**Hand-over after visit: contract turning shop, two shifts**

They want a tending cell for a CNC lathe: a parts table and a six-axis arm that loads and unloads the machine. Nobody wants to stand there lifting steel every ten minutes. They run and repair their machines themselves. Their own fitter must be able to change any arm motor in two hours with hand tools.

**Parts**
- Blanks: steel, 170 mm diameter, 55 mm long, 9.8 kg. Turned parts: 48 mm long, 8.55 kg, wet with coolant, which must not reach the floor.
- A second family is 135 mm in diameter.
- At least 20 blanks per loading.
- The operator loads by hand: blanks between 650 and 1,150 mm above the floor, none centred more than 700 mm in from the table's front edge.

**Arm and lathe**
- 35 kg at the tool flange, gripping gear included.
- The lathe stands behind the cell. Its chuck axis is 1,100 mm above the floor and 900 mm behind the cell's rearmost point. The cell can be shifted sideways to suit.
- The lathe may wait 15 s at most between parts.

**Site**
- Floor space 2.7 m wide by 1.8 m deep, not counting the arm's swing. Anchoring is allowed.
- Their forklift takes 900 kg, without workpieces.
- 400 V three-phase, 4.5 kW; air at 6 bar.
- Safety to ISO 10218-2. The operator walks up without opening a gate. The site fences the left end.

**Commercial**
- 150 cells a year, at a build cost of 60,000 euros or less.
- We build machine-tool automation in small batches. We have no stamping press, and two fitters assemble each cell.

## Design

## What one loading asks

Twenty blanks need 20 places and somewhere for the first turned parts. If a hand carries a blank and a turned part at once, they weigh 9.8 + 8.55 = 18.35 kg. That leaves 16.6 kg of the 35 for the hand. The worst arm case is full stretch, level, with that load.

## Fitting table and arm into 2.7 by 1.8 m

| Choice | Taken | Other | Why the other loses |
|---|---|---|---|
| Blanks | two high, 4 × 3 nests | one high | 21 nests need three more columns of 249 mm: 3.15 m wide |
| Arm | in a well at the table's right end | behind the table | its 690 mm deep pedestal makes the cell 2.27 m deep |
| Table | leans 15° toward the operator | level | each nest needs a third pin: 36, not 24 |
| Hand | two grippers | one | the lathe waits while the arm crosses to the table and back |
| Feeding | fixed table | driven pallet | the arm reaches every nest, so a drive only adds cost |

Eleven nests hold 22 blanks. The twelfth takes the first turned parts, and each emptied nest takes the next.

## Holding round blanks without clamps

On the slope a blank slides against two pins as long as friction is below tan 15° = 0.27. The pins are 84 mm tall, so the upper blank also bears on them. They plug into a grid of 27 × 16 holes at 41.5 mm pitch, so another diameter needs no new plate.

The grid plate is 7.94 mm steel on two rafters. Filled with six blanks, the left column weighs 577 N and sits 142 mm outside its rafter: 82 N m on 5.8 cm³, or 14 MPa. Slots in the plate drain coolant into a tray, whose front apron reaches out under the low edge. A hose returns the coolant to the lathe. Between lathe and tray a turned part still drips on the floor, so before release a pan must be added under its path; size and floor space are to be worked out.

## A seat for the arm

Milling the arm's seat on the whole frame would need a machine for a 2.1 m weldment. So a 598 × 690 mm plate, 25.4 mm thick, gets two ribs, is milled by itself and is bolted to four blocks. J2's peak alone, along the foot's diagonal, pulls 2,940 / 0.424 = 6.9 kN on one M16 screw.

## Six joints against their loads

The hand weighs an estimated 15.3 kg. With both parts that makes 33.7 kg, centred about 0.457 m beyond J5: 331 N × 0.457 m = 151 N m.

| Joint | Asked | Rated / peak, N m |
|---|---|---|
| J1 | about 340 kg m² loaded (estimate); the peak gives about 7 rad/s² | 860 / 2,500 |
| J2 | 2,090 N m at full stretch (estimate, to be tested) | 1,880 / 2,940 |
| J3 | load alone 331 × 1.37 = 453 N m; the links' own weight comes on top, to be tested | 900 / 1,225 |
| J4, J5 | 151 N m | 220 / 360 |
| J6 | blank 9.8 × 9.81 × 0.27 = 26 N m, gripper under 10 | 90 / 150 |

J1 to J3 use hollow cycloidal reducers behind a spur stage. For J2: 14 N m × 62/18 × 46 × 0.85 = 1,885 N m. J1 and J2 share one reducer size, so the shop stocks one spare. J4 to J6 use hypoid sets. J4's ring leaves room for the pipe that carries the lines, and J6 adds a bevel pair. J5 runs in two crossed roller bearings 129 mm apart. With J5's axis upright the load puts 151 / 0.129 = 1.2 kN on each, across the axis.

Past J1's range a dog meets a 36 mm post of soft steel. In a crash the post bends and is renewed.

## Motors that a fitter can change

A pinion pressed onto its motor would load the motor's bearings and encoder. Every motor pinion therefore slides onto a keyed shaft and is clamped by an end washer and an M5 screw. The J1 and J2 motors lie behind the turret's lid, J3's under the elbow cover and J4's under its hood. J5 and J6 come out with the wrist unit, which slides from the forearm.

## Gripping two diameters

Each gripper moves three jaws 10 mm. The fingers have three screw holes. One pair grips 160 to 180 mm, the other 128 to 148 mm. The 90 mm piston gives 3.8 kN at 6 bar. Check valves hold the grip if the air fails. A sprung star pushes the blank against the chuck.

## Materials and processes at 150 a year

| Pieces | Material | Process, and what it asks |
|---|---|---|
| Frame | S235 tube | sawn, drilled, welded; blind nuts in the walls |
| Panels, door, covers | DC01 sheet | laser and press brake; straight bends, no press tools |
| Grid plate | S235 | laser-cut, zinc plated |
| Base, lower arm | ductile iron | sand cast; draft, stock on milled faces |
| Turret, elbow, forearm | A356 | sand cast; walls 7 to 11 mm, thicker at seats |
| Gear cases, adapter | 6061 | milled from plate or block |
| Wrist body, cheeks, fingers | 7075 | milled |
| Spur gears | 16MnCr5 | hobbed, hardened, bore ground |
| Pipes, seal rings | C45 | turned, hardened under seals, ground |
| Elbow cover, arm caps | ABS | moulded; draft from the parting |
| J4 motor hood | ASA | printed, so no mould |

The lower arm can be iron because its weight lies nearest to J2. The links beyond it are aluminium, since their weight acts at a longer lever. Reducers, hypoid and bevel sets, motors, bearings, gripper bodies, controller and scanners are bought.

## Lines through the arm

The 34 mm harness runs through 39 mm pipes in J1, J2 and J3, held by five clamps. Wrist motor cables and gripper hoses pass J4's pipe. The hoses then run outside the wrist, and retractors draw their slack back into the forearm.

## Open floor for the operator

Two scanners watch the operator's side and each other's shadow; a third watches behind the cell. They stop the arm, and only a button on the site's fence restarts it; the model has that button's cable and gland, not yet the button.

## Order of assembly

1. Weld the frame; bolt on the milled pedestal.
2. Fit switchgear, tray, controller, panels and grid.
3. Build the drives on the bench. Screw the turret to the J1 drive from below, then lower both onto the base.
4. Add lower arm, elbow, forearm and the finished wrist.
5. Draw in the harness, grease, and close the covers.
6. Anchor the feet, bolt down the arm, fit hand and panel, and prove the stop chain.

## Check against the brief

| Target | Verdict |
|---|---|
| 35 kg | 33.7 kg carried; raising it at full stretch, J2 exceeds its rated torque but not its peak: to be tested |
| 20 blanks | met: 22 |
| 170 and 135 mm | 170 met; the second finger setting grips 135, but its nests need the pins set closer, to be tested |
| Height 650 to 1,150 mm | met: 760 to 1,039 |
| 700 mm in | met: 640 |
| Chuck position | wrist reaches 1.76 m at that height; 1.46 needed with the cell shifted so that the wrist is straight behind J1, or up to 1.68 if the coolant pan takes the 0.22 m left; path through the lathe's door to be tested |
| 15 s wait | to be tested; loading stops the arm, so it must fit between two part changes |
| 2.7 × 1.8 m | 2.40 × 1.58 without the coolant pan, for which 0.22 m of depth is left; open until the pan is sized |
| 900 kg | met on an estimate of 770 |
| 4.5 kW | controller rated 4.5 kVA; the cell's draw to be measured |
| 6 bar | met: the jaws then press 3.8 × 16/10 = 6.1 kN in all, less friction, on a 96 N blank |
| Coolant | caught at the table; missed on the way from the lathe |
| ISO 10218-2 | not shown: risk assessment, scanner distances from the arm's stopping time, and the stop chain's performance level are to be worked out, then tested |
| Motor change in two hours | J1 to be tested; missed for J2 to J6 until their props are worked out |
| 60,000 euros | not costed; the fixed table, press-brake sheet and printed hood serve it |
| Two shifts | life of reducers, gears, bearings and lines still to be calculated |
| Two fitters a cell | their hours, and lifting gear for pedestal and arm, to be planned |

Trade-offs I accept, except where something must change before release:
- J2 can't keep raising the load at full stretch on its rated torque: that takes 2,090 / (62/18 × 46 × 0.85) = 15.5 N m from a 14 N m motor. Holding it still takes at most 2,090 / (62/18 × 46) = 13.2 N m, since friction then helps. That is close to 14 on an estimate, so programs must not dwell there, and the motor's heat over a cycle is to be tested. If it runs too hot, J2 needs a stronger motor or a higher ratio.
- The hand meets the forearm a little past 100° of J5, and the hoses allow J6 half a turn each way. J3 to J6 have no hard stops. This stays open: the model's ±140° for J5 and ±270° for J6 must be cut to suit, and stops or safety-rated limits must hold all four joints.
- J1's motor has less room above it than its shaft and pinion need, so it must be tilted out. The brakes are in the motors, so arm and hand are propped before a motor of J2 to J6 comes off. Before release the cell must get its own load-tested props, bolted on before the motor is loosened, or for J5 and J6 before the wrist unit is, which they must carry as it slides out; their seats and loads are to be worked out. The model doesn't yet have these props or the coolant pan.
- Only the gripper that points across the hand serves the far column.
- Two parts together may weigh 19.7 kg at most.
- The J5 wheel is reamed with its seal ring and the wrist body, so they are replaced as a set.
- The base's two round dowels are 369 mm apart; their fit is to be tried on the first article.
- The elbow cover's mould is spread over only 150 covers a year.

design.py (build123d, millimetres) builds the pieces and their assembly, and ends with product, the parts list, where each made piece names the folder of its shop programs. Its other words: bodies: what moves as one, the first standing still; joins: how the copies of a body hold; joints: a tree, each at 0 in the pose drawn; stops: copies that meet at the end of a range; loops: pins that close a linkage; couples: gears, screws, belts and cables; springs: their two ends; cables: drawn only; order: each copy with the way it comes from, and how far; show: about six seconds of the product at work; carries: the load of its use; yearly: how many are made in a year; spec: the ratings, loads, sizes and flows of such a product; drives: what moves each axis; tools: tool points with their payload; tolerances: datums, sizes and fits that matter, by piece. Part 1 of 6:

FILE: design.py
"""Lathe tending cell: a leaning grid table, a six-axis arm for 35 kg and a double three-jaw gripper."""

import math
from collections import defaultdict
from contextlib import contextmanager
from functools import cache, partial
from types import SimpleNamespace as Sizes

from build123d import *


# Metric threads: pitch, clearance hole, counterbore
PITCH = {3: 0.5, 4: 0.7, 5: 0.8, 6: 1, 8: 1.25, 10: 1.5, 12: 1.75, 16: 2}
CLEAR = {3: 3.4, 4: 4.5, 5: 5.5, 6: 6.6, 8: 9, 10: 11, 12: 13.5, 16: 18}
SINK = {3: 6.5, 4: 8, 5: 10, 6: 11, 8: 14, 10: 17.5, 12: 20, 16: 26}
RIVET_NUT = {4: (6, 8.5), 5: (7, 10), 6: (9, 11), 8: (11, 13)}  # hole, and length as set
CLINCH_NUT_HOLE, STUD_HOLE = 5.4, 5  # self-clinching M4 nut and M5 stud
LEAD_IN = 0.4  # on milled bores
DOWEL_FLOAT = 1  # a dowel that only clocks a piece lies in a slot, so far free each way
TIE_HOLE, TIE_RECESS, TIE_LEAD, DRILL_POINT = 7, (17, 5), 8, 0.3  # holes for a fixture's screws: the recess is drilled from so far out in the rough casting
CLAMP_GAP = 0.2  # between two pieces that clamp a bearing's ring, so that their screws bear on the ring
DRAFT = 1.5
SHEET, PLATE = 1.9, 3.04
BUTTON_HOLE, GLAND_HOLE = 22.5, 20.4  # IEC 60947-5-1 panel hole, and for an M20 cable gland


def ring(d, n, start=0, about=(0, 0)):
    """n places on a circle of diameter d."""
    return [polar(d / 2, start + k * 360 / n, about) for k in range(n)]


def polar(r, angle, about=(0, 0)):
    return about[0] + r * math.cos(math.radians(angle)), about[1] + r * math.sin(math.radians(angle))


def grid(us, vs):
    return [(u, v) for u in us for v in vs]


def corners(u0, u1, v0, v1, r):
    return [(u0 + r, v0 + r, r), (u1 - r, v0 + r, r), (u1 - r, v1 - r, r), (u0 + r, v1 - r, r)]


def both(v):
    return -v, v


# Axes of the arm. Its frame has X forward, Y to its left and Z up, from the middle of its foot.
J2_OUT, J2_UP = 75, 425
LOWER_ARM, J4_UP, FOREARM, TO_FLANGE = 840, 215, 890, 90
J1_POSE, J2_POSE = 9, 3.5

# Table. The top leans toward the operator; on it u runs across, v up the slope.
TABLE_W, TABLE_L, TABLE_H, TABLE_LEAN, FASCIA_H = 1550, 885, 740, 15, 148
WINDOW = (186, 1368, 62, 754)
GRID_PLATE, GRID_T = (166, 1388, 44, 772, 10), 7.94
GRID_START, GRID_PITCH, GRID_COUNT, GRID_HOLE = (246, 100), 41.5, (27, 16), 10
PIN_D, PIN_H, NEST_PITCH, NEST_SPAN = 16, 84, 6, 3  # a nest is two pins, three holes apart, every sixth hole
BILLET_D, BILLET_H, STACK, FINISHED_H = 170, 55, 2, 48  # the billets lie two high
GRID_PLUGS = grid((1351,), (250, 582))  # threads for lifting eyes, shut with screws
FASCIA_X, FASCIA_SCREWS = (190, 1366), grid((204, 1352), (604, 722))

# Welded frame: tubes are (width, height, wall)
RAIL, POST, RAFTER, RISER, OUTRIGGER = (80, 80, 4), (40, 40, 3), (60, 40, 3), (80, 50, 4), (140, 80, 4)
FRONT, BACK, LEFT, RIGHT, SKIRT = 22, 1058, 22, TABLE_W - SHEET, 20  # faces that carry the panels, and their lower edge
RAIL_Z, RAIL_TOP, RAIL_END = 70, 110, 1840
CROSS_X, POST_X, REAR_POST_Y = (LEFT + 40, 470, 1105, RIGHT - 40), (LEFT + 20, 450, 1125, RIGHT - 20), 820
CROSS_THREADS = grid(both(20), (140, 350))
RAFTER_X, RAFTER_V, RAFTER_TOP = (SHEET + 30, *POST_X[1:3], RIGHT - 30), (5, 865), -SHEET - GRID_T
GRID_SCREWS_V, TRAY_SCREWS_V, SIDE_SCREWS_V, SIDE_SCREWS_W = (76, 742), (220, 720), (120, 440, 760), RAFTER_TOP - 20
SIDE_SCREWS_Z, REAR_SCREWS = (200, 520), ([(x, 888) for x in POST_X[1:3]], [(x, RAIL_Z) for x in (200, 785, 1370)])
FOOT_PLATE, FOOT_PLATE_T = 64, 12.7
TRAY, TRAY_LIP, TRAY_DROP, TRAY_DRAIN = (150, 1400, 85, 745), 22, 45, (200, 114)
TRAY_APRON, TRAY_NOTCH = (50, 95), (70, 54)  # angle and length: it leans out under the grid's low edge; width of the notches for the rafters, and what is left under them
DRAIN_THREAD, DRAIN_BORE, DRAIN_HOSE = 32, 25, (200, 150)  # and where its hose leaves the rear panel
FOOT_LUG = 85  # out to the foot plate's hole for an M12 floor anchor
CABLE_COVER, CABLE_COVER_Y, CABLE_COVER_SCREWS = (128, 80, 32), (-120, 190), grid(both(53), (-90, 160))  # on the outrigger: over its feet, over its hat, and height

# Robot well: pedestal plate between two sloping cheeks
J1_AT, FOOT_PITCH = (1925, 602), 300
PEDESTAL, PEDESTAL_T, BEAM_Y = (1552, 2150, 195, 885, 12), 25.4, (235, 845)
PEDESTAL_Z = RAIL_TOP + RISER[1]
RISER_X, RISER_Y = [J1_AT[0] + x for x in both(FOOT_PITCH / 2)], (275, 805)  # two ribs under the plate
PEDESTAL_BLOCK, PEDESTAL_SCREWS = (70, 60), grid(RISER_X, BEAM_Y)  # plate and ribs are bolted to four blocks on the beams
PEDESTAL_SEAT, SEAT_DEPTH = (180, 20), 1  # half width and corner of the seat that is milled after the ribs are welded on
PEDESTAL_DRAINS = grid((1600, 2130), (345, 860))
CHEEK_LINE, CHEEK_W = [(1552, 453), (1843, 340), (1843, SKIRT)], 166
BRIDGE_W, BRIDGE_T, BRIDGE_DOWN, BRIDGE_Z, BRIDGE_SCREWS = 30, 4.76, 26, 200, [(0, CHEEK_W / 2 + y) for y in both(40)]  # the cheek's top is screwed to two bridges

# Front of the cabinet, in (x, z)
BAY, BAY_SCREWS_X, BAY_SCREWS_Z, HIDDEN_Z, KICK_TOP, PANEL_TOP = (449, 1122), 9.5, (303, 560), 640, 104, 686
SHELF_SLOT, CONTROL_WINDOW, RATING_WINDOW, GRIP_SLOT = (520, 1052, 515, 584), (729, 1024, 346, 465), (933, 1021, 142, 190), ((744, 297), (827, 297), 30)
FAN_AT, FAN_RADII, FAN_SLOT, FAN_SPOKES = (633, 299), (18, 30, 42, 54, 66, 78), 7, range(0, 180, 45)
LOUVRES, LOUVRE = grid([564.5 + 19 * k for k in range(8)], (155, 436)), (14, 42)
DOORWAY, DOOR, DOOR_DEPTH, DOOR_PIVOT, LINTEL_Z = (1149, 1507, 120, 574), (1152, 1502, 123.5, 571), 24, (1484, 34), 599
DOOR_PULL, CATCH_SCREWS, PIVOT_BOLT = (1207, 382, 26, 110), [(52, 388), (52, 412)], (8, 16, 6)
SIDE_TOP = [(0, 589), (866, 818), (BACK + SHEET + 1, 452)]  # under the top cover's skirt
REAR_LINE = [(REAR_POST_Y + 20 + SHEET, 905), (REAR_POST_Y + 20 + SHEET, 858), (BACK + SHEET, 455), (BACK + SHEET, SKIRT)]
SCANNER_CABLE, GROMMET_HOLE, HARNESS_HOLE = (1080, 150), 20, 44
INLETS = [(x, 200) for x in (1220, 1280, 1340, 1400, 1460)]  # mains, air, the lathe's signals, its stop circuit, and the restart button outside the fields
SCANNER_HOLES, REAR_SCANNER = [(u, 0) for u in both(35)], (1000, RAIL_Z)  # on the rear rail
FRONT_SCANNERS_Y, FRONT_SCANNERS_Z, SCANNER_STAND = (5, 140), 400, (100, 380, 6.35)  # on stands to either side of the outrigger; they scan just under 300 above the floor
SCANNER_SCREWS = [(REAR_SCANNER[0] + u, REAR_SCANNER[1]) for u, _ in SCANNER_HOLES]

# Controller and switchgear
CONTROLLER, CONTROLS = (520, 1055, 45, 400, 510), [(766, 398), (830, 419), (890, 427), (974, 414)]
GEAR_PLATE, GEAR_PLATE_Y, GEAR_PLATE_T, DIN_X = (1110, 1540, 620), 385, 2.66, (1160, 1490)
DIN_Z = (500, 390)  # the 24 V rail faces the door; the 400 V rail is on the plate's back, in a box with a screwed lid
MAINS_BOX, MAINS_BOX_DEPTH, MAINS_LID_DEPTH, MAINS_BOX_WALL = (1125, 1525, 290, 490), 130, 20, 3
MAINS_BOX_SCREWS, MAINS_LID_SCREWS = grid((1155, 1495), (315, 465)), grid((1134, 1516), (299, 481))
MAINS_BOX_Y, WIRE_OUT = GEAR_PLATE_Y + GEAR_PLATE_T, 22  # wires leave a module so far from its rail's back
BOX_GLANDS = grid(range(1324, 1460, 32), (MAINS_BOX_Y + MAINS_BOX_WALL + WIRE_OUT,))  # in its floor: 24 V to the cabinet and to the arm, mains out and in, and earth
AIR_UNIT_SCREWS, GEAR_PLATE_SCREWS = [(1400, 230), (1460, 230)], [(CROSS_X[2] + 20, 350), (CROSS_X[3] - 20, 350)]
MAIN_SWITCH = (640, 660)  # in the left panel
PLATE_EARTH, REAR_EARTH, DOOR_EARTH, LEFT_EARTH = (1505, 250), (1400, 280), (DOOR_PIVOT[1], 300), (710, 560)
EARTH_WASHER = (5.3, 10, 0.6)
MAINS_SADDLE, SLEEVE_SADDLE, SADDLE_PAD = (12, 12), (17, 20), 2  # twin saddles: diameter and pitch of the two lines
MAINS_RUN_Z, SWITCH_SADDLE = 440, (MAIN_SWITCH[0], 540)  # both mains cables are clamped on the inner rear posts and under the main switch

# Operator panel: u across, v up its face
PANEL_AT, PANEL_LEAN, BEZEL, BEZEL_T = (2013, -285, 815), 45, (605, 385, 35), 4.76
SCREEN_AT, SCREEN = (-73, 7), (338, 226)
SCREEN_STUDS, CASE_STUDS = grid([SCREEN_AT[0] + u for u in both(192)], [SCREEN_AT[1] + v for v in both(100)]), grid(both(266), both(158))
STOP_BUTTON, KEYPAD_AT, KEYPAD, KEYPAD_T, BUTTONS = (213, 117), (213, -112), (126, 120), 1.52, [(185, -93), (241, -93), (213, -136)]
CASE, CASE_DEPTH = (576, 356), 70
STAND_X, STAND_Y, STAND_T, STAND_SOCKETS, STAND_SCREWS = 2017.5, (-235, -125), 2.66, [(-36, 449), (36, 449)], grid((-210, -140), [RAIL_Z + z for z in both(18)])
HEAD_U = STAND_X - PANEL_AT[0]
HEAD_SCREWS, HEAD_HOLE = grid([HEAD_U + u for u in both(88)], (-20, 155)), (HEAD_U, 70)
HEAD_W = -BEZEL_T - CASE_DEPTH - SHEET

# Servo motors: frame, length, spigot, bolt circle, screw, shaft, its length, key
SERVO_110 = Sizes(frame=110, length=270, spigot=95, pcd=130, m=8, shaft=16, reach=41, key=5, collar=19)
SERVO_110_SHORT = Sizes(**{**vars(SERVO_110), "length": 205})
SERVO_90 = Sizes(frame=90, length=235, spigot=80, pcd=100, m=6, shaft=14, reach=41, key=5, collar=19)
SERVO_80 = Sizes(frame=80, length=175, spigot=70, pcd=90, m=6, shaft=14, reach=30, key=5, collar=19)
SERVO_80_LONG = Sizes(**{**vars(SERVO_80), "length": 205})
SHAFT_CENTRE, END_SCREW = (5, 12.5), 12  # each shaft's centre hole DIN 332 D M5, and the length of the countersunk screw in it
END_WASHER, PINION_PROUD = (22, 3.5), 0.5  # a pinion stands past its shaft's end, so that the washer clamps it

# Hollow cycloidal drives: z = 0 is the seat of the flange, the output looks along +z, the motor stands on +x
FLANGE_T, CASE_BACK, OUTPUT_Z, PILOT_D, PILOT_H, SPIGOT_PLAY = 30, -38, 37, 100, 5, 0.15
SLEEVE_D, SLEEVE_Z, SLEEVE_SEAT, SLEEVE_PCD = 86, -44, 60, 73
WHEEL_W, ROOM_FLOOR, MOTOR_Z = 20, -71, -85
CASE_DOWEL, DOWEL_DEPTH = 6, 12  # depth of hole and slot, in the gear cases, the swivel plate and the bearing plate
PIPE_D, PIPE_BORE, PIPE_HEAD, PIPE_HEAD_T, PIPE_SCREWS, PIPE_SEAL = 45, 39, 72, 5, ring(59, 3), (45, 62, 8)
GREASE_R, GREASE_WAY = 48, 135  # nipple and drain screw, to either side of the motor
BACKLASH = 0.06  # of the module, on each wheel


def drive_sizes(**sizes):
    drive = Sizes(**sizes)
    drive.centres = drive.module * (drive.wheel + drive.pinion) / 2
    drive.out_holes = ring(drive.out_pcd, 8, 22.5)
    drive.case_screws = ring(drive.case_pcd, 2, 65) + ring(drive.case_pcd, 2, 115)
    drive.case_dowels = ring(drive.case_pcd, 2, 90)
    return drive


MAIN = drive_sizes(flange_d=270, pcd=246, m=10, spigot_d=220, out_d=200, out_pcd=150, out_m=12, ratio=46, module=2, wheel=62, pinion=18, case_r=88, case_pcd=156, motor=SERVO_110)
ELBOW = drive_sizes(flange_d=236, pcd=212, m=8, spigot_d=186, out_d=170, out_pcd=130, out_m=10, ratio=46, module=1.5, wheel=72, pinion=20, case_r=78, case_pcd=138, motor=SERVO_90)
J1_MOTOR_WAY, J2_MOTOR_WAY, J3_MOTOR_WAY = 135, -90, -15
SWIVEL_R, SWIVEL_RIM, SWIVEL_TOP = 140, 23, (-150, 150, -142, 200, 24)
# J1 stop: just past the range, a dog on the swivel plate meets a soft steel post in a pillar of the base. The post stands the drive's peak torque;
# the loaded arm at full speed, 1.7 kJ, bends it by 30 degrees at about 50 kN, and it is then renewed
J1_STOP_R, J1_DOG_W, J1_DOG_ROOT = 185, 26, (165, 30)  # the root: where its fillets begin, and their radius
J1_POST_AT, J1_POST_D, J1_POST_IN, J1_POST_OUT, J1_POST_PRESS = (0, -J1_STOP_R), 36, 70, 100, 0.06
J1_PILLAR, J1_POST_SEAT = [(*J1_POST_AT, 42), (0, -115, 26)], 90
KEY_DEPTH, SHRINK, CUP_PRESS = {5: 2.3}, 0.02, 0.04  # the last for drawn needle cups

# J4: crossed roller bearing, black ring, hub, pipe and hypoid set
J4_BEARING, J4_BEARING_X = (100, 150, 20), 368  # bore, outside, width
J4_RING_D, J4_RING_PCD, J4_RING_END = 186, 168, 398
J4_SEAL, J4_PIPE_SEAL = (110, 130, 8), (60, 80, 8)
J4_HUB_X, J4_HUB_PCD, J4_HUB_PILOT, J4_HUB_SEAT = 306, 82, 64, 70
J4_HUB_RELIEF = 61  # the bore under the wheel's seat, which the pipe must not swell
J4_PIPE_TUBE, J4_PIPE_D, J4_PIPE_X, J4_PIPE_LAND, J4_PIPE_SEAT, PIPE_PRESS = (60.3, 3.2), 60, (54, 338), 22, 42, 0.1  # ground at both ends, and still tight when the aluminium hub is warm
J4_WHEEL_D, J4_WHEEL_T, J4_WHEEL_PCD, J4_RATIO, J4_OFFSET, J4_SHIM_T = 134, 16, 94, 34, -35, 0.91
J4_WHEEL_X = J4_HUB_X - J4_SHIM_T
J4_PIPE_EDGE, J4_BUSH_BORE, J4_BUSH_FLARE, J4_GRIP_X, J4_GRIP_SQUEEZE = 0.8, 48, 8, (368, 390), 0.6  # a chamfer and a bush guard the pipe's rear end, and an insert grips the lines in the hub

# Spur stage of J4, J5 and J6: one motor pinion, and one shaft end with key, tab washer MB3 and lock nut KM3
SPUR_MODULE, SPUR_PINION, SPUR_WHEEL, J4_SPUR_WHEEL, SPUR_W = 1, 27, 56, 81, 12
WHEEL_SEAT, SHAFT_KEY, TAB_WASHER, SHAFT_NUT = 17, (5, 10), (24, 32, 1), (17, 28, 5)
KEY_FLOOR, SHAFT_TAIL = WHEEL_SEAT / 2 - 3, SPUR_W + TAB_WASHER[2] + SHAFT_NUT[2] + 1

# J4 pinion shaft and its gear case: x runs up from the elbow's underside, y toward the motor
J4_PINION_D, J4_PINION_TIP, J4_SPUR_X, J4_SPUR_HUB = 22, 67, -13, 32
PINION_BEARING, PINION_SEAT, TAIL_BEARING = (25, 52, 20.6), 12, (14, 20, 12)  # 3205, so deep in the elbow, and BK 1412
PINION_BEARING_X = PINION_SEAT - PINION_BEARING[2]
PINION_CAP_D, PINION_CAP_T, PINION_CAP_SCREWS = 86, 12, ring(68, 4)
J4_CASE, J4_CASE_FLOOR, J4_CASE_H, J4_CASE_SCREWS = (-47, 47, -47, 94, 8), -32, 44, grid(both(39), both(35))
J4_CENTRES = SPUR_MODULE * (SPUR_PINION + J4_SPUR_WHEEL) / 2
J4_PINION_AT = (J4_WHEEL_X - J4_WHEEL_T - J4_PINION_D / 2 - 0.5, J4_OFFSET)

# Wrist, from its centre. The two cheeks are one piece, turned half round the forearm: J5 on the left, J6 on the right.
J6_BEARING, J6_X, J6_SPLIT, J6_SHOULDERS, J6_ROOM, J6_SCREWS = (70, 100, 13), 59, 65, (78, 92), 81, ring(61, 12, 15)
J6_FRONT = J6_X + J6_BEARING[2]
OUTPUT_SEAL, RETAINER_PILOT, RETAINER_T = (75, 90, 6), 1.5, 7  # lip seal of J6 and of both sides of J5
BODY_X, BODY_Y, BODY_Z, BODY_ROUND = (-40, J6_FRONT + RETAINER_PILOT - CLAMP_GAP), 50.5, 52, 20
NOSE_X, NOSE, NOSE_ROUND = 55, 55.5, 28  # the body's front, round the J6 bearing
BODY_ROOM, BODY_ROOM_END = (-42, 42, -31, 31, 10), 32
J5_BEARING, J5_PILOT, J5_PILOT_Y, J5_SCREWS, J5_DOWELS = (60, 90, 13), 35, 42, ring(48, 6), ring(48, 2, 90)
SEAL_RING_T, SEAL_RING_BORE, J5_SHOULDER = 7.5, J5_PILOT + 0.08, 68
J5_Y = BODY_Y + SEAL_RING_T
J5_OUT, HYPOID_SHIM = J5_Y + J5_BEARING[2], (60, 75, 0.5)  # the shim ring sets the hypoid set's backlash
CHEEK_X, CHEEK_Y, CHEEK_R, CHEEK_FLOOR, CHEEK_ROOM, CHEEK_BOSS = -138, (51.5, 111), 65, 75, 112, (108, 56)  # the boss, and the face beside it that clears the nose
CHEEK_SHANK, CHEEK_NECK = 57, (-40, 20)  # half its height, and place and radius of the hollow behind the head
CHEEK_SCREWS, CHEEK_DOWELS, CHEEK_PORT, CHEEK_PORT_Z = [(65, 47), (65, -47), (98, -47), (98, -6)], [(66, 6), (81, -28)], (0, 92), 64
CHEEK_CAP_SCREWS, CHEEK_POCKET, CHEEK_SADDLE = ring(121, 4), (CHEEK_X + 28, -70, -38, -2, 10), (-100, -20)
HYPOID_D, HYPOID_BAND, HYPOID_Y, HYPOID_WEB, HYPOID_TOE, J5_RATIO, J6_RATIO = 110, 17, (76, 84.5), 77, -18, 36, 26
SHAFT_AT, SHAFT_FRONT, SHAFT_COLLAR = (95, 30), -56, 5
NEEDLE_BEARING, THRUST_BEARING, THRUST_WEB, THRUST_SHIM = (20, 26, 16), (20, 35, 10), 5.5, (25, 35, 0.5)  # HK 2016, and 81104 to either side of the bearing plate's web
COLLAR_X = CHEEK_X - 1 - SHAFT_COLLAR
WEB_X = COLLAR_X - THRUST_BEARING[2]
SPUR_X = WEB_X - THRUST_WEB - THRUST_SHIM[2] - THRUST_BEARING[2]
PLATE_X, SHAFT_END = SPUR_X + 1, SPUR_X - SHAFT_TAIL
SPUR_CENTRES = SPUR_MODULE * (SPUR_PINION + SPUR_WHEEL) / 2
WRIST_MOTOR_AT = (68, SHAFT_AT[1] - math.sqrt(SPUR_CENTRES ** 2 - (SHAFT_AT[0] - 68) ** 2))
GEAR_BLOCK = [(s * y, s * z, r) for s in (1, -1) for y, z, r in ((36, -60, 10), (101, -47, 10), (*SHAFT_AT, 32.5), (36, 60, 10))]
GEAR_BLOCK_FLOOR, BLOCK_SCREWS, WRIST_BORE = 10, grid(both(47), both(55)), 54
PINION_ROOM, PINION_RECESS = SPUR_MODULE * (SPUR_PINION + 5), 5  # it goes on into the bearing plate, for the pinion's end washer
IDLER_BEARING, IDLER_THRUST, IDLER_SHIM = (17, 23, 12), (17, 30, 4.75), (22, 30, 0.5)  # two HK 1712, between two AXK 1730 with their washers
PINION_BACK, IDLER_FLANGE, IDLER_NOSE, IDLER_END = 41, 73.5, 86, 102
IDLER_SHOULDER, IDLER_HUB = PINION_BACK + IDLER_THRUST[2] + IDLER_SHIM[2], IDLER_NOSE + IDLER_THRUST[2]
SPLINE_TEETH, SPLINE_FLANK = 16, ((7.5, 8), (8.4, 3.5))  # DIN 5480 17 x 1, as radius and half angle, with straight flanks
BEVEL_MODULE, BEVEL_PINION, BEVEL_WHEEL, BEVEL_FACE, BEVEL_PLAY = 2, 26, 38, 12, 0.02  # play: off each gear's teeth
RETAINER_SCREWS = grid(both(46), both(33)) + grid(both(33), both(46))
TOOL_D, TOOL_T, TOOL_BORE, TOOL_PCD = 96, 10, 50, 84  # tool flange: 50 H7, six M6 and a 6 mm dowel on the 84 circle
LINER_BORE, LINER_X, WRIST_SEAL = 46, (-53, 36), (52, 68, 8)
LINER_SEAT, LINER_PRESS = 10, 0.07  # its front end, in the bevel wheel's H7 bore and past the thin rim at the teeth's toe
WRIST_COVER_X, WRIST_COVER_SCREWS, WRIST_PORTS = -50, grid(both(30), both(42)), [(36, 22), (-36, -22)]

# Base: ductile iron. Outlines are circles (u, v, r) with a belt round them.
FOOT, FOOT_T, FOOT_HOLES = 343, 22, grid(both(FOOT_PITCH / 2), both(FOOT_PITCH / 2))
JACK_THREADS = grid(both(156), both(112))
BASE_H, BASE_TOP_T, BASE_WALL = 113, 20, 12
BASE_R = (150, 116)  # at the foot and at the top
FOOT_DOWELS = [(100, 155), (-100, -155)]
BASE_BOX_W, BASE_BOX_H, BASE_BOX_ROOF, BASE_BACK = 192, 110, 19, -174
BASE_BOX, BASE_BOX_ROOM = corners(-179, -40, *both(BASE_BOX_W / 2), 16), corners(-162, -60, -72, 72, 10)  # connector box
BASE_WINDOW, BASE_PLATE, BOX_WINDOW = (-70, 70, 9, 90, 10), (-290, 110, 3, 105, 5), (-66, 66, 20, 88, 10)  # a sheet box on the base carries the plate
BASE_PLATE_SCREWS, BOX_END_SCREWS = grid(both(79), (18, 90)), grid((-275,), (18, 90))
BATTERY_AT, BATTERY_SCREWS, BATTERY_INLET = (-154, 54), grid((-154,), (25, 83)), (-54, 40)
# Rectangular connectors to EN 175301-801, size 24 B for power and 16 B for signals, in one row with room for their levers: place, flange, screws, cut-out, glands
POWER_PLUG = Sizes(at=(20, 54), flange=(140, 43), screws=(130, 32), cut_out=(112, 35), glands=(0,), gland_d=40)
SIGNAL_PLUG = Sizes(at=(-155, 54), flange=(113, 43), screws=(103, 32), cut_out=(86, 35), glands=both(20), gland_d=27)
PLUG_BACK, PLUG_HOOD, PLUG_TOP, PLUG_LEVER, AIR_INLET = -20, 93, 121, 57, (-258, 54)

# Turret: sections across Y, parted on the plane of the J2 axis
TURRET_ROWS = [(-148, [(-112, 255, 45), (108, 255, 50), (152, 375, 60), (75, 425, 140), (-108, 310, 45)]),
               (-16, [(-118, 250, 45), (115, 250, 48), (166, 368, 56), (75, 416, 130), (-126, 402, 45)]),
               (116, [(-120, 250, 45), (115, 250, 48), (192, 357, 46), (75, 402, 117), (-176, 434, 42)]),
               (248, [(-104, 262, 45), (82, 262, 45), (224, 344, 33), (75, 384, 100), (-218, 437, 38)])]
TURRET_WALL, TURRET_FLOOR, TURRET_FLOOR_T, TURRET_FRONT, TURRET_RIM = 10, 235, 24, 236, 22
SEAT_Y, SEAT_T = -135, 24  # the wall that carries the J2 or J3 reducer
TURRET_HATCH = [(-80, -38, 45), (75, -45, 45), (75, 100, 45), (-87, 90, 50)]  # over the J1 motor
TURRET_SCREWS = [(-118, -110), (134, -100), (122, 170), (-122, 170)]
TURRET_DOWELS, TURRET_DOWEL, TURRET_DOWEL_IN = [(70, -112), (-60, 176)], 10, 14  # pressed home in the turret's floor
TURRET_TIES = [polar(MAIN.pcd / 2, a, (J2_OUT, J2_UP)) for a in range(180, 360, 30)]  # for the milling fixture, under the reducer's flange
TURRET_PLUG, TURRET_PADS = (58, -104), [(30, -72), (2, -72), (-26, -80)]  # plugged thread for a lifting eye, and three service threads on the crown
TURRET_FLANK = [((-75, 372), 216), ((20, 372), 225)]  # two more on its flank, and how far out that lies there
TURRET_RELIEF, TURRET_RELIEF_H = (-88, 152), 1.5  # it stands on two milled pads, with this stretch cored back between them
STOP_R, STOP_AT = 168, (-75.5, -150.5)  # J2 stop screws
LID = [(-100, 281, 45), (80, 281, 45), (221, 345, 34), (75, 385, 101), (-214, 437, 38)]
LID_EDGE, LID_H, LID_WALL = 9, 18, 6
LID_SCREWS = [(-108, 250), (90, 250), (241, 345), (75, 474), (-80, 468), (-236, 446)]

# Lower arm: ductile iron, in its own frame with J2 at the origin and J3 above it
ARM_OUTLINE = [(0, 0, 148), (800, 520, -786), (330, 545, -316), (0, LOWER_ARM, 122), (570, 470, 796)]
ARM_SEAT, ARM_NEAR, ARM_PARTING, ARM_FAR = -172, -175, -226, -277
ARM_EDGE, ARM_WALL, ARM_HUB_T = 20, 7, 18
ARM_HATCH, ARM_CAP_PCD, ARM_CAP_D = 176, 192, 208
BUFFER_AT, BUFFER_D, BUFFER_H = polar(190, 97), 60, 29
ARM_PADS = [(-86, 192), (-135, 706), (-130, 808), (-160, 615), (-174, 565), (-172, 414), (-165, 362)]  # threads for fittings
ARM_PAD_R, ARM_PAD_H = 15, 2  # the last four lie in pairs on raised pads

# Elbow: a tub round J3, with sections across Y, and the J4 housing, with sections along the forearm
TUB_ROWS = [(-140, [(0, 0, 119), (92, -14, 66), (150, 100, 30), (-54, 78, 48)]),
            (0, [(0, 0, 126), (100, -20, 72), (160, 108, 32), (-68, 84, 54)]),
            (109, [(0, 0, 122), (99, -19, 69), (158, 106, 30), (-67, 83, 51)])]
TUB_FRONT, TUB_WALL, TUB_ROOF, TUB_BACK = 104, 11, 116, -122  # the flat on its back is the datum for the J4 bore
TUB_SCREWS = [polar(116, 200), polar(116, 275), polar(63, -20, (99, -19)), (158, 130), (-67, 128)]
J4_ROWS = [(x, [(-w, J4_UP - 74, 34), (0, J4_UP - 76, 34), (w, J4_UP - 74, 34), (a, J4_UP + up, r), (0, J4_UP + up + a / 16, r), (-a, J4_UP + up, r)])
           for x, w, a, up, r in ((50, 60, 12, 12, 70), (160, 67, 36, 50, 64), (270, 67, 38, 50, 64), (382, 60, 12, 10, 86))]
J4_BACK, J4_FACE, J4_WALL, J4_END_T = 60, 372, 10, 20
J4_TOP, J4_UNDER, J4_UNDER_FROM, J4_FLOOR_T = J4_UP + 112, J4_UP - 103, 218, 15
J4_TOP_THREADS, J4_GREASE, J4_GREASE_Y = grid((200, 266), both(26)), (310, J4_UP + 40), 97
TUB_TIES = [polar(ELBOW.pcd / 2, J3_MOTOR_WAY + 30 * k) for k in range(6)]  # for the milling fixture, under the reducer's flange
J4_TOP_TIES = [J4_TOP_THREADS[k] for k in (0, 1, 3)]  # these three go on through the floor, the last beside the pinion
J4_BACK_TIES, J4_TOP_T, TIE_PLUG, TIE_PLUG_IN = grid(both(49), (J4_UP - 18, J4_UP + 18)), 15, (8, 10), 3  # those in the gear room's walls are plugged
J4_BORE, DECK_HOLE, DECK_HOLE_D = 138, (8, 0), 40
BRACKET_SCREWS = [(y, J4_UP - 52) for y in (-62, 62)]
HOOD_LUG, HOOD_SHELF, HOOD_ACCESS, HOOD_ACCESS_Z = (333, 44), 327, 9, (-80, -48)  # a screw on a shelf inside the hood, reached through a slot in its sloping front
HOOD_SCREWS = [(360, -74), HOOD_LUG]
HOOD_BOSS, HOOD_BOSS_SEAT, HOOD_RIBS = (297, 78), 104, [(297, 80), (226, -40)]  # a third screw, through its flank into the gear case; two ribs, and how far down they run

# Forearm: from the J4 axis above J3; each section is two circles side by side (x, half their distance, radius)
FORE_ROWS = [(x, [(-a, 0, r), (a, 0, r)]) for x, a, r in ((394, 3, 92), (492, 20, 103), (590, 40, 98), (688, 59, 89), (786, 64, 85), (884, 65, 84))]
FORE_WALL, FORE_SPIGOT, FORE_BACK, FORE_NECK = 7, 388, 399, 464
FORE_MOUTH = [(800, 165, 30), (775, 40, -40), (835, -42, 18), (850, -74, -12), (892, -165, 30), (930, -165, 30), (930, 165, 30)]
FORE_LEDGE, FORE_LEDGE_Y, FORE_LEDGE_Z = 690, 36, 50  # seat of the gear block
FORE_SCREWS, FORE_DOWELS = grid(both(26), both(62)), grid((0,), both(62))
SCALLOP, SCALLOP_END, DRIVER_HOLE = 16, 454, 9  # a driver reaches the ring's screws through the forearm
RETRACTOR_AT, RETRACTOR = (73, -42), (30, 12)  # on the neck, one to each side: they draw the gripper lines back into the forearm

# Covers: the moulded, faceted one over the J3 motor, with sections across Y, and the printed black hood over the J4 motor, with level ones
COVER_T, COVER_WALL, COVER_STEP = 4, 3, 12
ELBOW_COVER_ROWS = [(160, [(0, -8, 98), (94, -20, 52), (124, 24, 12), (-62, 72, 36)]), (198, [(8, -44, 54), (88, -32, 30), (38, 46, 10), (-68, 60, 21)])]
HOOD_FLANGE = (J4_UNDER_FROM + 2, J4_FACE - 2, -92, 84, 8)
HOOD_ROWS = [(J4_UNDER, [(234, -78, 12), (320, -78, 12), (352, -44, 12), (352, 68, 12), (300, 70, 12), (234, 68, 12)]),
             (J4_UNDER - 40, [(222, -78, 12), (320, -78, 12), (372, -34, 12), (372, 84, 12), (290, 100, 12), (222, 84, 12)]),
             (-78, [(212, -22, 12), (308, -22, 12), (318, -12, 12), (318, 78, 12), (268, 88, 12), (212, 78, 12)]),
             (-115, [(240, -10, 12), (290, -10, 12), (298, -2, 12), (298, 54, 12), (268, 60, 12), (240, 54, 12)])]
HOOD_VENTS = grid((240, 260, 280, 300), (40, -40))  # in its far side
HOOD_INLET, HOOD_LOOP = (224, -47), (64, -66)  # cable holes in its near side and in its front

# Red cover over valves and lamp, from the J4 axis above J3
RED_X, RED_Y, RED_LOW, RED_TOP, RED_BEND = (-35, 182), (-110, 150), -72, 128, 12
RED_SCREWS, RED_FAR_SCREWS = [(-16, -48), (150, -48)], [(-16, -48), (40, -48)]
LAMP_AT, LAMP_W, LAMP_ENDS = (69, 40), 46, ((10, 40), (128, 40))
BOARD, BOARD_T, BOARD_Y, BOARD_HOLES = (160, 64), 1.6, 128, grid(both(75), both(27))
HARNESS_PLUG, VALVE_PLUGS, SENSOR_PLUGS, SPARE_PLUGS = (-54, 22), [(-62, -22), (-48, 0)], [(-40, 0), (-26, 0)], [(-20, 22), (-6, 22)]  # on its back
BRACKET_Z, BRACKET_T = -72, 2.28
VALVES = [(12, -66), (12, 66)]
VALVE_SCREWS, VALVE_CABLE = [(x + dx, y) for x, y in VALVES for dx in both(30)], (126, 126)
SOCKETS, SOCKET_THREAD = [(-60, 50), (60, 50)], 32

# Double gripper, from the wrist centre
EXTENSION_D, EXTENSION_NECK, EXTENSION_BORE, EXTENSION_X = 104, 70, (42, 62), (140, 185, 265)
EXTENSION_PILOT, EXTENSION_ACCESS = 68, 13.5  # toward the adapter, and the holes that its own screws are put through
EXTENSION_SCREWS = [polar(TOOL_PCD / 2, a) for a in (30, 150, 210, 330)]
CROSSING, PAD_OUT, ADAPTER_Y = 368, 103, 58  # where the grippers' axes cross, and how far out their faces lie
ADAPTER = [(273, -44, 8), (392, -66, -14), (440, -66, 8), (463, -66, 8), (463, 70, 8), (438, 95, 8), (300, 95, 8), (273, 46, 8)]
ADAPTER_SEAT, ADAPTER_WEB, ADAPTER_RIB, ADAPTER_ACCESS = 281, 4, (331, 345), 14  # under the heads of its four screws, and the holes that they are put through
ADAPTER_POCKETS = [[(ADAPTER_SEAT + 10, -35, 10), (ADAPTER_RIB[0] - 10, -35, 10), (ADAPTER_RIB[0] - 10, 86, 10), (305, 86, 10), (ADAPTER_SEAT + 10, 56, 10)],
                   [(ADAPTER_RIB[1] + 10, -35, 10), (392, -66, -21), (437, -57, 10), (460, -48.5, -10), (452, -20, 10), (452, 8, 10), (460, 38, -10), (438, 74, 10), (396, 93, -10),
                    (ADAPTER_RIB[1] + 10, 84, 10)]]
HOSE_BLOCK_AT, HOSE_BLOCK, HOSE_BLOCK_T, HOSE_BLOCK_SCREWS, HOSE_PORTS = (316, -8), 72, 40, [(338, -22), (338, 6)], both(17)
HOSE_BLOCK_POCKET, HOSE_BLOCK_POCKET_H = (-31, -3, -31, 31, 7), 12  # in its back
GRIPPER_D, GRIPPER_H, GRIPPER_PCD, GRIPPER_PILOT, GRIPPER_SINK = 150, 75, 112, 30, 28
GRIPPER_SCREWS, GRIPPER_DOWEL = [polar(GRIPPER_PCD / 2, a) for a in (30, 150, 210, 330)], polar(GRIPPER_PCD / 2, 120)
GRIPPER_DOWEL_IN, GRIPPER_SLOT = 12, (6, 10)  # the dowel is pressed home in the gripper; width and depth of its slot in the adapter
PISTON_D, PISTON_Z, PISTON_STROKE, JAW_STROKE, JAW_PIN = 90, (6, 34), 16, 10, (22, 47)
JAW_TOP, JAW_SCREWS = 77, [(48, 0), (64, 0)]
FINGER_HOLES = [*JAW_SCREWS, (80, 0)]  # the inner two grip 160 to 180, the outer two 128 to 148; other sizes take other fingers
FINGER, FINGER_H, FINGER_PIN_R, FINGER_PIN = (38, 114, -15, 15, 3), 24, 98, (16, 86)
FINGER_SPIGOT, FINGER_TAPER = 20, 24  # the pin grows to its spigot without a shoulder
FINGER_KNURL, FINGER_PRESS = 28, 0.04  # the knurl runs from the pin's tip
STAR_Z, STAR_T, STAR_R, STAR_POSTS, STAR_STROKE = 137, 4.76, 108, ring(76, 3, 60), 14
CUP_D, CUP_SPIGOT, CUP_FLOOR, POST_BOLT = 24, 21, (107, 115), (10, 40, 8)  # shoulder screw ISO 7379: shoulder, length, thread
PUSH_SPRING = Sizes(wire=1.6, outer=17, coils=6, free=42)

# Fasteners: head diameter and key of ISO 4762; head diameter, height and key of ISO 7380; flats and height of nuts, M5 to ISO 4032, the larger ones thin lock nuts
CAP_HEAD = {4: (7, 3), 5: (8.5, 4), 6: (10, 5), 8: (13, 6), 10: (16, 8), 12: (18, 10), 16: (24, 14)}
BUTTON_HEAD = {4: (7.6, 2.2, 2.5), 5: (9.5, 2.75, 3), 6: (10.5, 3.3, 4), 8: (14, 4.4, 5)}
SUNK_HEAD = {5: (11.2, 3)}  # head diameter and key of ISO 10642
NUT = {5: (8, 4.7), 12: (18, 6), 16: (19, 5), 20: (26, 6), 22: (27, 5), 32: (38, 6)}
GLAND_THREAD = 8
# Switchgear on the rails: width, height, depth
MODULES = {"PLC": (110, 100, 75), "Ethernet switch": (30, 100, 70), "Safety relay": (23, 100, 115), "Power supply": (60, 125, 120), "Terminal row": (80, 55, 48), "Fuse terminals": (56, 60, 60)}

J1_RANGE, J2_RANGE, J3_RANGE = (J1_POSE - 170, J1_POSE + 170), (J2_POSE - 100, J2_POSE + 160), (-190, 268)
J4_RANGE, J5_RANGE, J6_RANGE, DOOR_SWING = both(200), both(140), both(270), 117

# Cables and hoses where a cover hides them
POWER, SIGNAL, LEAD, AIR, HOSE, SLEEVE = 8, 6, 4, 8, 6, 17
MAINS, POWER_TRUNK, SIGNAL_TRUNK = 12, 24, 16  # the trunks carry all six motors, and all six encoders
HARNESS_D, EARTH, LUG = 34, "#9acd32 plastic", 6  # an earth lead ends at its ring lug, so far from the stud; the lug is left out
OUTER_LANES, INNER_LANES = ring(HARNESS_D - POWER, 8), ring(12, 6, 30)  # places in the harness: power and air outside, encoders inside
J4_LANES, J4_LINES = [polar(14, a) for a in (72, 36, 0, -36, -72)], (POWER, SIGNAL, HOSE, HOSE, LEAD)  # through J4, for one side of the wrist; the other's lie opposite
CLAMP_OUT, CLAMP_STUD, BASE_CLAMP, SHOULDER_CLAMP, ELBOW_CLAMP = 50, 12, (-75, 0), (0, -J2_OUT), (0, J4_UP - 52)  # harness clamps on M8 studs


# ---------------------------------------------------------------- Features
# A feature lies along "x", "y" or "z"; its sketch is in (y, z), (x, z) or (x, y).
WAYS = {"x": Vector(1, 0, 0), "y": Vector(0, 1, 0), "z": Vector(0, 0, 1)}
CUT, KEEP = Mode.SUBTRACT, Mode.INTERSECT
HOLES = []  # the hole table of the pieces built so far


def plane(axis, at):
    return Plane(WAYS[axis] * at, WAYS["y" if axis == "x" else "x"], WAYS[axis] * (-1 if axis == "y" else 1))


def belt(circles, wall=0):
    """The outline that a belt takes round circles (u, v, r), anticlockwise; r < 0 is a hollow. With wall, that far inside."""
    circles = [(u, v, r - wall) for u, v, r in circles]
    pairs = list(zip(circles, circles[1:] + circles[:1]))
    normals = [math.degrees(math.atan2(b[1] - a[1], b[0] - a[0]) - math.acos((a[2] - b[2]) / math.dist(a[:2], b[:2]))) for a, b in pairs]
    edges = []
    for k, (a, b) in enumerate(pairs):
        first, last = normals[k - 1], normals[k]
        wrap = (last - first) % 360 if a[2] > 0 else -((first - last) % 360)
        edges.append(Edge.make_three_point_arc(*(polar(a[2], first + wrap * f, a) for f in (0, 0.5, 1))))
        edges.append(Edge.make_line(polar(a[2], last, a), polar(b[2], last, b)))
    return Face(Wire(edges))


def polygon(points):
    return Face(Wire.make_polygon(points))


def rect(u0, u1, v0, v1, r=0):
    (u0, u1), (v0, v1) = sorted((u0, u1)), sorted((v0, v1))
    return belt(corners(u0, u1, v0, v1, r)) if r else polygon([(u0, v0), (u1, v0), (u1, v1), (u0, v1)])


def slot(a, b, width):
    return belt([(*a, width / 2), (*b, width / 2)])


def discs(places, d):
    return [Pos(*place) * Face(Wire.make_circle(d / 2)) for place in places]


def disc(d, at=(0, 0)):
    return discs([at], d)[0]


def prism(axis, sketch, start, stop, mode=Mode.ADD):
    """Extrudes one outline or several from start to stop."""
    faces = [plane(axis, start) * face for face in (sketch if isinstance(sketch, list) else [sketch])]
    extrude(faces, abs(stop - start), dir=WAYS[axis] * math.copysign(1, stop - start), mode=mode)


def block(x0, x1, y0, y1, z0, z1, mode=Mode.ADD):
    prism("z", rect(x0, x1, y0, y1), z0, z1, mode)


def list_holes(kind, axis, places, d, start, stop, through=False):
    along = WAYS[axis] * math.copysign(1, stop - start)
    HOLES.extend(Sizes(kind=kind, d=d, at=plane(axis, start).from_local_coords(at), along=along, depth=abs(stop - start), through=through) for at in places)


def drill(axis, places, d, start, stop, kind="drill", through=False):
    prism(axis, discs(places, d), start, stop, CUT)
    list_holes(kind, axis, places, d, start, stop, through)


def ream(axis, places, d, start, stop):
    drill(axis, places, d, start, stop, "ream")


def dowel_slot(places, d):
    """For the dowel at the second place: as wide as the dowel, H7, and in line with the dowel or pilot at the first."""
    first, second = (Vector(*at) for at in places)
    along = (second - first).normalized() * DOWEL_FLOAT
    return slot(*((end.X, end.Y) for end in (second - along, second + along)), d)


def tie_holes(axis, places, start, stop, m=None):
    """For the screws that tie a casting down while it is milled. Their heads lie in a drilled recess, under the face that is cut."""
    way, (d, deep) = math.copysign(1, stop - start), TIE_RECESS
    for at in places:
        spin([(0, start), (d / 2, start), (d / 2, start + way * deep), (0, start + way * (deep + DRILL_POINT * d))], axis, at, CUT)
    list_holes("recess", axis, places, d, start - way * TIE_LEAD, start + way * deep)
    drill(axis, places, m or TIE_HOLE, start + way * deep, stop, "tap" if m else "drill", True)


def counterbore(axis, places, m, start, seat, stop):
    drill(axis, places, SINK[m], start, seat)
    drill(axis, places, CLEAR[m], seat, stop)


def tap_drill(m):
    return round(m - PITCH[m] + 0.01, 1)


def tap(axis, places, m, start, stop, through=False):
    """A thread at its major diameter; under a blind one the tap drill goes three pitches further."""
    drill(axis, places, m, start, stop, "tap", through)
    if not through:
        prism(axis, discs(places, tap_drill(m)), stop, stop + math.copysign(3 * PITCH[m], stop - start), CUT)


def bore(axis, at, d, start, stop):
    """A seat with its lead-in."""
    way = math.copysign(LEAD_IN, stop - start)
    spin([(0, start), (d / 2 + LEAD_IN, start), (d / 2, start + way), (d / 2, stop), (0, stop)], axis, at, CUT)
    list_holes("bore", axis, [at], d, start, stop)

def spin(profile, axis="z", at=(0, 0), mode=Mode.ADD):
    """Revolves the corners (r, along) or (r, along, chamfer)."""
    points = []
    for k, (r, h, *size) in enumerate(profile):
        here = Vector(r, h)
        points += [here + (Vector(*profile[n % len(profile)][:2]) - here).normalized() * size[0] for n in (k - 1, k + 1)] if size else [here]
    origin, out = plane(axis, 0).from_local_coords(at), plane(axis, 0).x_dir
    revolve(Face(Wire.make_polygon([origin + out * p.X + WAYS[axis] * p.Y for p in points])), Axis(origin, WAYS[axis]), mode=mode)


def skin(axis, rows, wall=0, ruled=False):
    """A body lofted through rows (place, circles); with wall, the room inside it."""
    return Solid.make_loft([plane(axis, at) * belt(circles, wall).outer_wire() for at, circles in rows], ruled)


def shrunk(circles, by):
    return [(u, v, r - by) for u, v, r in circles]


def drafted(axis, circles, *places, parting=0):
    """An outline that narrows by the draft to both sides of a parting."""
    return skin(axis, [(at, shrunk(circles, abs(at - parting) * math.tan(math.radians(DRAFT)))) for at in places], ruled=True)


def flange(a, b, angle, length, thick, radius=None, lean=(0, 0)):
    """A flange on the edge a to b of a sheet that lies on z = 0, left of that edge. It folds up, or down if the angle is negative.
    lean: how far its two far corners are drawn in."""
    a, b, radius = Vector(*a), Vector(*b), radius or thick
    along, width = (b - a).normalized(), (b - a).length
    hinge = Axis(a + Vector(0, 0, thick + radius if angle > 0 else -radius), -along if angle > 0 else along)
    edge = Face(Wire.make_polygon([a, b, b + Vector(0, 0, thick), a + Vector(0, 0, thick)]))
    outline = polygon([(0, 0), (lean[0], -length), (width - lean[1], -length), (width, 0)])
    leg = Solid.extrude(Plane(a, along, (0, 0, 1)) * outline, (0, 0, thick)).rotate(hinge, abs(angle))
    add([Solid.revolve(edge, abs(angle), hinge), leg])


def folded(axis, line, thick, start, stop, radius=None):
    """A sheet bent along one direction; line is the corners of its left face."""
    points, radius = [Vector(*p) for p in line], radius or thick
    ways = [(q - p).normalized() for p, q in zip(points, points[1:])]
    rights = [Vector(w.Y, -w.X) * thick for w in ways]
    sides = []
    for f in (0, 1):
        here, edges = points[0] + rights[0] * f, []
        for k in range(1, len(ways)):
            turn = ways[k - 1].cross(ways[k]).Z
            back = (radius if turn > 0 else radius + thick) * math.tan(math.radians(ways[k - 1].get_angle(ways[k])) / 2)
            p, q = points[k] - ways[k - 1] * back + rights[k - 1] * f, points[k] + ways[k] * back + rights[k] * f
            edges += [Edge.make_line(here, p), Edge.make_tangent_arc(p, ways[k - 1], q)]
            here = q
        sides += edges + [Edge.make_line(here, points[-1] + rights[-1] * f)]
    ends = [Edge.make_line(points[k], points[k] + rights[k]) for k in (0, -1)]
    prism(axis, Face(Wire(sides + ends)), start, stop)


def flank(module, teeth, play, radii):
    """Half the angle that an involute tooth fills at each radius."""
    base = module * teeth / 2 * math.cos(math.radians(20))
    involute = lambda r: math.sqrt(max(r / base, 1) ** 2 - 1) - math.acos(min(base / r, 1))
    return [math.degrees((math.pi / 2 - play / module) / teeth + involute(module * teeth / 2) - involute(r)) for r in radii]


def gear(module, teeth):
    """Spur teeth of 20 degrees, with a tooth on +x."""
    pitch = module * teeth / 2
    root, tip = pitch - 1.25 * module, pitch + module
    foot = max(pitch * math.cos(math.radians(20)), pitch - 0.9 * module)
    radii = (foot, (foot + tip) / 2, tip)
    half = flank(module, teeth, BACKLASH * module, radii)
    edges = []
    for k in range(teeth):
        mid, step = k * 360 / teeth, 360 / teeth
        rise, fall = ([polar(r, mid + s * a) for r, a in zip(radii, half)][::-s] for s in (-1, 1))
        edges += [Edge.make_three_point_arc(*rise), Edge.make_three_point_arc(rise[-1], polar(tip, mid), fall[0]), Edge.make_three_point_arc(*fall),
                  Edge.make_three_point_arc(fall[-1], polar(root, mid + step / 2), polar(foot, mid + step - half[0]))]
    return Face(Wire(edges))


# ---------------------------------------------------------------- Frame
def tube(axis, size, start, stop):
    width, height, wall = size
    outline = corners(-width / 2, width / 2, -height / 2, height / 2, 1.5 * wall)
    prism(axis, belt(outline), start, stop)
    prism(axis, belt(outline, wall), start, stop, CUT)


def nut_holes(axis, places, m, face, size):
    """For rivet nuts, through one wall of a tube that lies about the origin."""
    drill(axis, places, RIVET_NUT[m][0], face, face - math.copysign(size[2], face), through=True)


def rail(threads):
    half = RAIL[0] / 2
    with BuildPart() as part:
        tube("x", RAIL, LEFT + 2, RAIL_END)
        drill("z", [(x, 0) for x in CROSS_X[::3]], 14, -half, RAIL[2] - half)
        for axis, places, face in threads:
            nut_holes(axis, places, 6, face * half, RAIL)
    return part.part


def bay_screws():
    return POST_X[1] + BAY_SCREWS_X, POST_X[2] - BAY_SCREWS_X


def make_front_rail():
    return rail([("y", [(x, 0) for x in bay_screws()], -1), ("z", [(DOOR_PIVOT[0], DOOR_PIVOT[1] - FRONT - RAIL[0] / 2)], 1)])


def make_rear_rail():
    return rail([("y", [(x, 0) for x, _ in REAR_SCREWS[1] + SCANNER_SCREWS], 1)])


def make_cross_rail():
    with BuildPart() as part:
        tube("y", RAIL, FRONT + RAIL[0], BACK - RAIL[0])
        nut_holes("z", CROSS_THREADS, 8, RAIL[1] / 2, RAIL)
    return part.part


def make_pedestal_beam():
    with BuildPart() as part:
        tube("x", RAIL, RIGHT, PEDESTAL[1])
        drill("z", [(PEDESTAL[1] - 50, 0)], 14, -RAIL[1] / 2, RAIL[2] - RAIL[1] / 2)
    return part.part


def make_riser():
    with BuildPart() as part:
        tube("y", RISER, *RISER_Y)
    return part.part


def make_pedestal_block():
    with BuildPart() as part:
        prism("z", rect(*around((0, 0), PEDESTAL_BLOCK)), 0, RISER[1])
        tap("z", [(0, 0)], 16, RISER[1], 0, through=True)
    return part.part


def make_outrigger():
    with BuildPart() as part:
        tube("y", OUTRIGGER, STAND_Y[0] + 6, PEDESTAL[2])
        drill("z", [(0, STAND_Y[1])], 14, -OUTRIGGER[1] / 2, OUTRIGGER[2] - OUTRIGGER[1] / 2)
        for x in both(OUTRIGGER[0] / 2):
            nut_holes("x", [(y, z - RAIL_Z) for y, z in STAND_SCREWS], 8, x, OUTRIGGER)
        nut_holes("z", CABLE_COVER_SCREWS, 6, OUTRIGGER[1] / 2, OUTRIGGER)
    return part.part


def make_cable_cover():
    feet, hat, high = CABLE_COVER
    with BuildPart() as cover:
        folded("y", [(-feet / 2, SHEET), (-hat / 2, SHEET), (-hat / 2, high), (hat / 2, high), (hat / 2, SHEET), (feet / 2, SHEET)], SHEET, *CABLE_COVER_Y)
        drill("z", CABLE_COVER_SCREWS, CLEAR[6], SHEET, 0)
    return cover.part


def make_scanner_stand():
    """In its scanner's frame, whose y points to the floor."""
    width, length, thick = SCANNER_STAND
    with BuildPart() as stand:
        prism("z", rect(*both(width / 2), -20, length - 20, 8), -thick, 0)
        tap("z", SCANNER_HOLES, 6, 0, -thick, through=True)
    return stand.part


def under_rafter(y):
    lean = math.radians(TABLE_LEAN)
    return TABLE_H + y * math.tan(lean) + (RAFTER_TOP - RAFTER[1]) / math.cos(lean)


def post(y):
    """Mitred under the rafter."""
    tube("z", POST, RAIL_TOP, under_rafter(y + 30))
    prism("x", polygon([(-30, under_rafter(y - 30)), (30, under_rafter(y + 30)), (-30, under_rafter(y + 30))]), -30, 30, CUT)


def make_corner_post():
    with BuildPart() as part:
        post(FRONT + POST[1] / 2)
        for x in both(POST[0] / 2):
            nut_holes("x", [(0, z) for z in SIDE_SCREWS_Z], 6, x, POST)
    return part.part


def make_bay_post():
    with BuildPart() as part:
        post(FRONT + POST[1] / 2)
        nut_holes("y", grid(both(BAY_SCREWS_X), (*BAY_SCREWS_Z, HIDDEN_Z)), 6, -POST[1] / 2, POST)
        nut_holes("x", [(y - FRONT - POST[1] / 2, z) for y, z in CATCH_SCREWS], 4, POST[0] / 2, POST)
    return part.part


def make_rear_post():
    with BuildPart() as part:
        post(REAR_POST_Y)
        for x in both(POST[0] / 2):
            nut_holes("x", [(0, z) for z in SIDE_SCREWS_Z], 6, x, POST)
        nut_holes("y", [(0, REAR_SCREWS[0][0][1])], 6, POST[1] / 2, POST)
        nut_holes("y", [(0, MAINS_RUN_Z + u) for u, _ in saddle_holes(MAINS_SADDLE)], 5, -POST[1] / 2, POST)
    return part.part


def make_lintel():
    with BuildPart() as part:
        tube("x", POST, POST_X[2] + POST[0] / 2, POST_X[3] - POST[0] / 2)
        nut_holes("z", [(DOOR_PIVOT[0], DOOR_PIVOT[1] - FRONT - POST[1] / 2)], PIVOT_BOLT[2], -POST[1] / 2, POST)
    return part.part


def make_inner_rafter():
    with BuildPart() as part:
        tube("y", RAFTER, *RAFTER_V)
        nut_holes("z", [(0, v) for v in GRID_SCREWS_V], 6, RAFTER[1] / 2, RAFTER)
        nut_holes("z", [(0, v) for v in TRAY_SCREWS_V], 6, -RAFTER[1] / 2, RAFTER)
    return part.part


def make_outer_rafter():
    with BuildPart() as part:
        tube("y", RAFTER, *RAFTER_V)
        for x in both(RAFTER[0] / 2):
            nut_holes("x", [(v, 0) for v in SIDE_SCREWS_V], 6, x, RAFTER)
    return part.part


def make_foot_plate():
    """Its lug reaches out from under the tubes, for a floor anchor."""
    with BuildPart() as part:
        prism("z", belt([(0, 0, FOOT_PLATE / 2), (FOOT_LUG, 0, 20)]), -FOOT_PLATE_T, 0)
        drill("z", [(FOOT_LUG, 0)], CLEAR[12], -FOOT_PLATE_T, 0)
        tap("z", [(0, 0)], 12, -FOOT_PLATE_T, 0, through=True)
    return part.part


def pedestal_seat():
    half, corner = PEDESTAL_SEAT
    return belt([*corners(*around(J1_AT, (2 * half, 2 * half)), corner)[:3], (J1_AT[0], J1_AT[1] + J1_STOP_R, J1_PILLAR[0][2] + 4), (J1_AT[0] - half + corner, J1_AT[1] + half - corner, corner)])


def make_pedestal_plate():
    seat, about_j1 = PEDESTAL_T - SEAT_DEPTH, lambda places: [(J1_AT[0] + x, J1_AT[1] + y) for x, y in places]
    with BuildPart() as part:
        prism("z", rect(*PEDESTAL), 0, PEDESTAL_T)
        prism("z", pedestal_seat(), PEDESTAL_T, seat, CUT)
        tap("z", about_j1(FOOT_HOLES), 16, seat, 0, through=True)
        ream("z", about_j1(FOOT_DOWELS), 12, seat, 0)
        drill("z", PEDESTAL_DRAINS, 9, PEDESTAL_T, 0, "plain")
        drill("z", PEDESTAL_SCREWS, CLEAR[16], PEDESTAL_T, 0, "plain")
    return part.part


def make_cheek_side():
    with BuildPart() as part:
        prism("y", polygon([(CHEEK_LINE[0][0], SKIRT), *CHEEK_LINE[::-1]]), 0, SHEET)
    return part.part


def bridge_places():
    """On the outside of the cheek's top: high on its slope, and on its end."""
    (x0, z0), (x1, z1), _ = CHEEK_LINE
    return Pos(x0, 0, z0) * Rot(0, math.degrees(math.atan2(z0 - z1, x1 - x0)), 0) * Pos(BRIDGE_DOWN, 0, 0), Pos(x1, 0, BRIDGE_Z) * Rot(0, 90, 0)


def make_cheek_top():
    with BuildPart() as part:
        folded("y", CHEEK_LINE, SHEET, 0.3, CHEEK_W - 0.3)
        with Locations(*bridge_places()), Locations(*BRIDGE_SCREWS):
            Cylinder(CLEAR[6] / 2, 4 * SHEET, mode=CUT)
    return part.part


def make_cheek_bridge():
    with BuildPart() as part:
        prism("z", rect(*both(BRIDGE_W / 2), 0, CHEEK_W), -BRIDGE_T, 0)
        tap("z", BRIDGE_SCREWS, 6, 0, -BRIDGE_T, through=True)
    return part.part


# ---------------------------------------------------------------- Table top
def make_top_cover():
    """Its skirts hang plumb at front and back."""
    bend, lean = 2 * SHEET, math.radians(TABLE_LEAN)
    front, back = bend * math.tan(math.pi / 4 - lean / 2), bend * math.tan(math.pi / 4 + lean / 2)
    a, b, c, d = (bend, front), (TABLE_W - bend, front), (TABLE_W - bend, TABLE_L - back), (bend, TABLE_L - back)
    depth = FASCIA_H * math.cos(lean) - bend
    slant = depth * math.tan(lean)
    with BuildPart() as cover:
        prism("z", polygon([a, b, c, d]), 0, SHEET)
        flange(a, b, TABLE_LEAN - 90, FASCIA_H - front, SHEET)
        flange(b, c, -90, depth, SHEET, lean=(-slant, slant))
        flange(c, d, -90 - TABLE_LEAN, 60, SHEET)
        flange(d, a, -90, depth, SHEET, lean=(slant, -slant))
        prism("z", rect(*WINDOW, 3), 0, SHEET, CUT)
        for x in (0, TABLE_W - SHEET):
            drill("x", [(v, SIDE_SCREWS_W + SHEET) for v in SIDE_SCREWS_V], CLEAR[6], x, x + SHEET)
        with Locations(Pos(0, 0, SHEET) * Rot(90 - TABLE_LEAN, 0, 0)), Locations(*[(x, z - TABLE_H) for x, z in FASCIA_SCREWS]):
            Cylinder(RIVET_NUT[4][0] / 2, 4 * SHEET, mode=CUT)
    return cover.part


def make_fascia_plate():
    with BuildPart() as part:
        prism("y", rect(*FASCIA_X, TABLE_H - FASCIA_H, TABLE_H - 3, 2), -SHEET, 0)
        drill("y", FASCIA_SCREWS, CLEAR[4], -SHEET, 0)
    return part.part
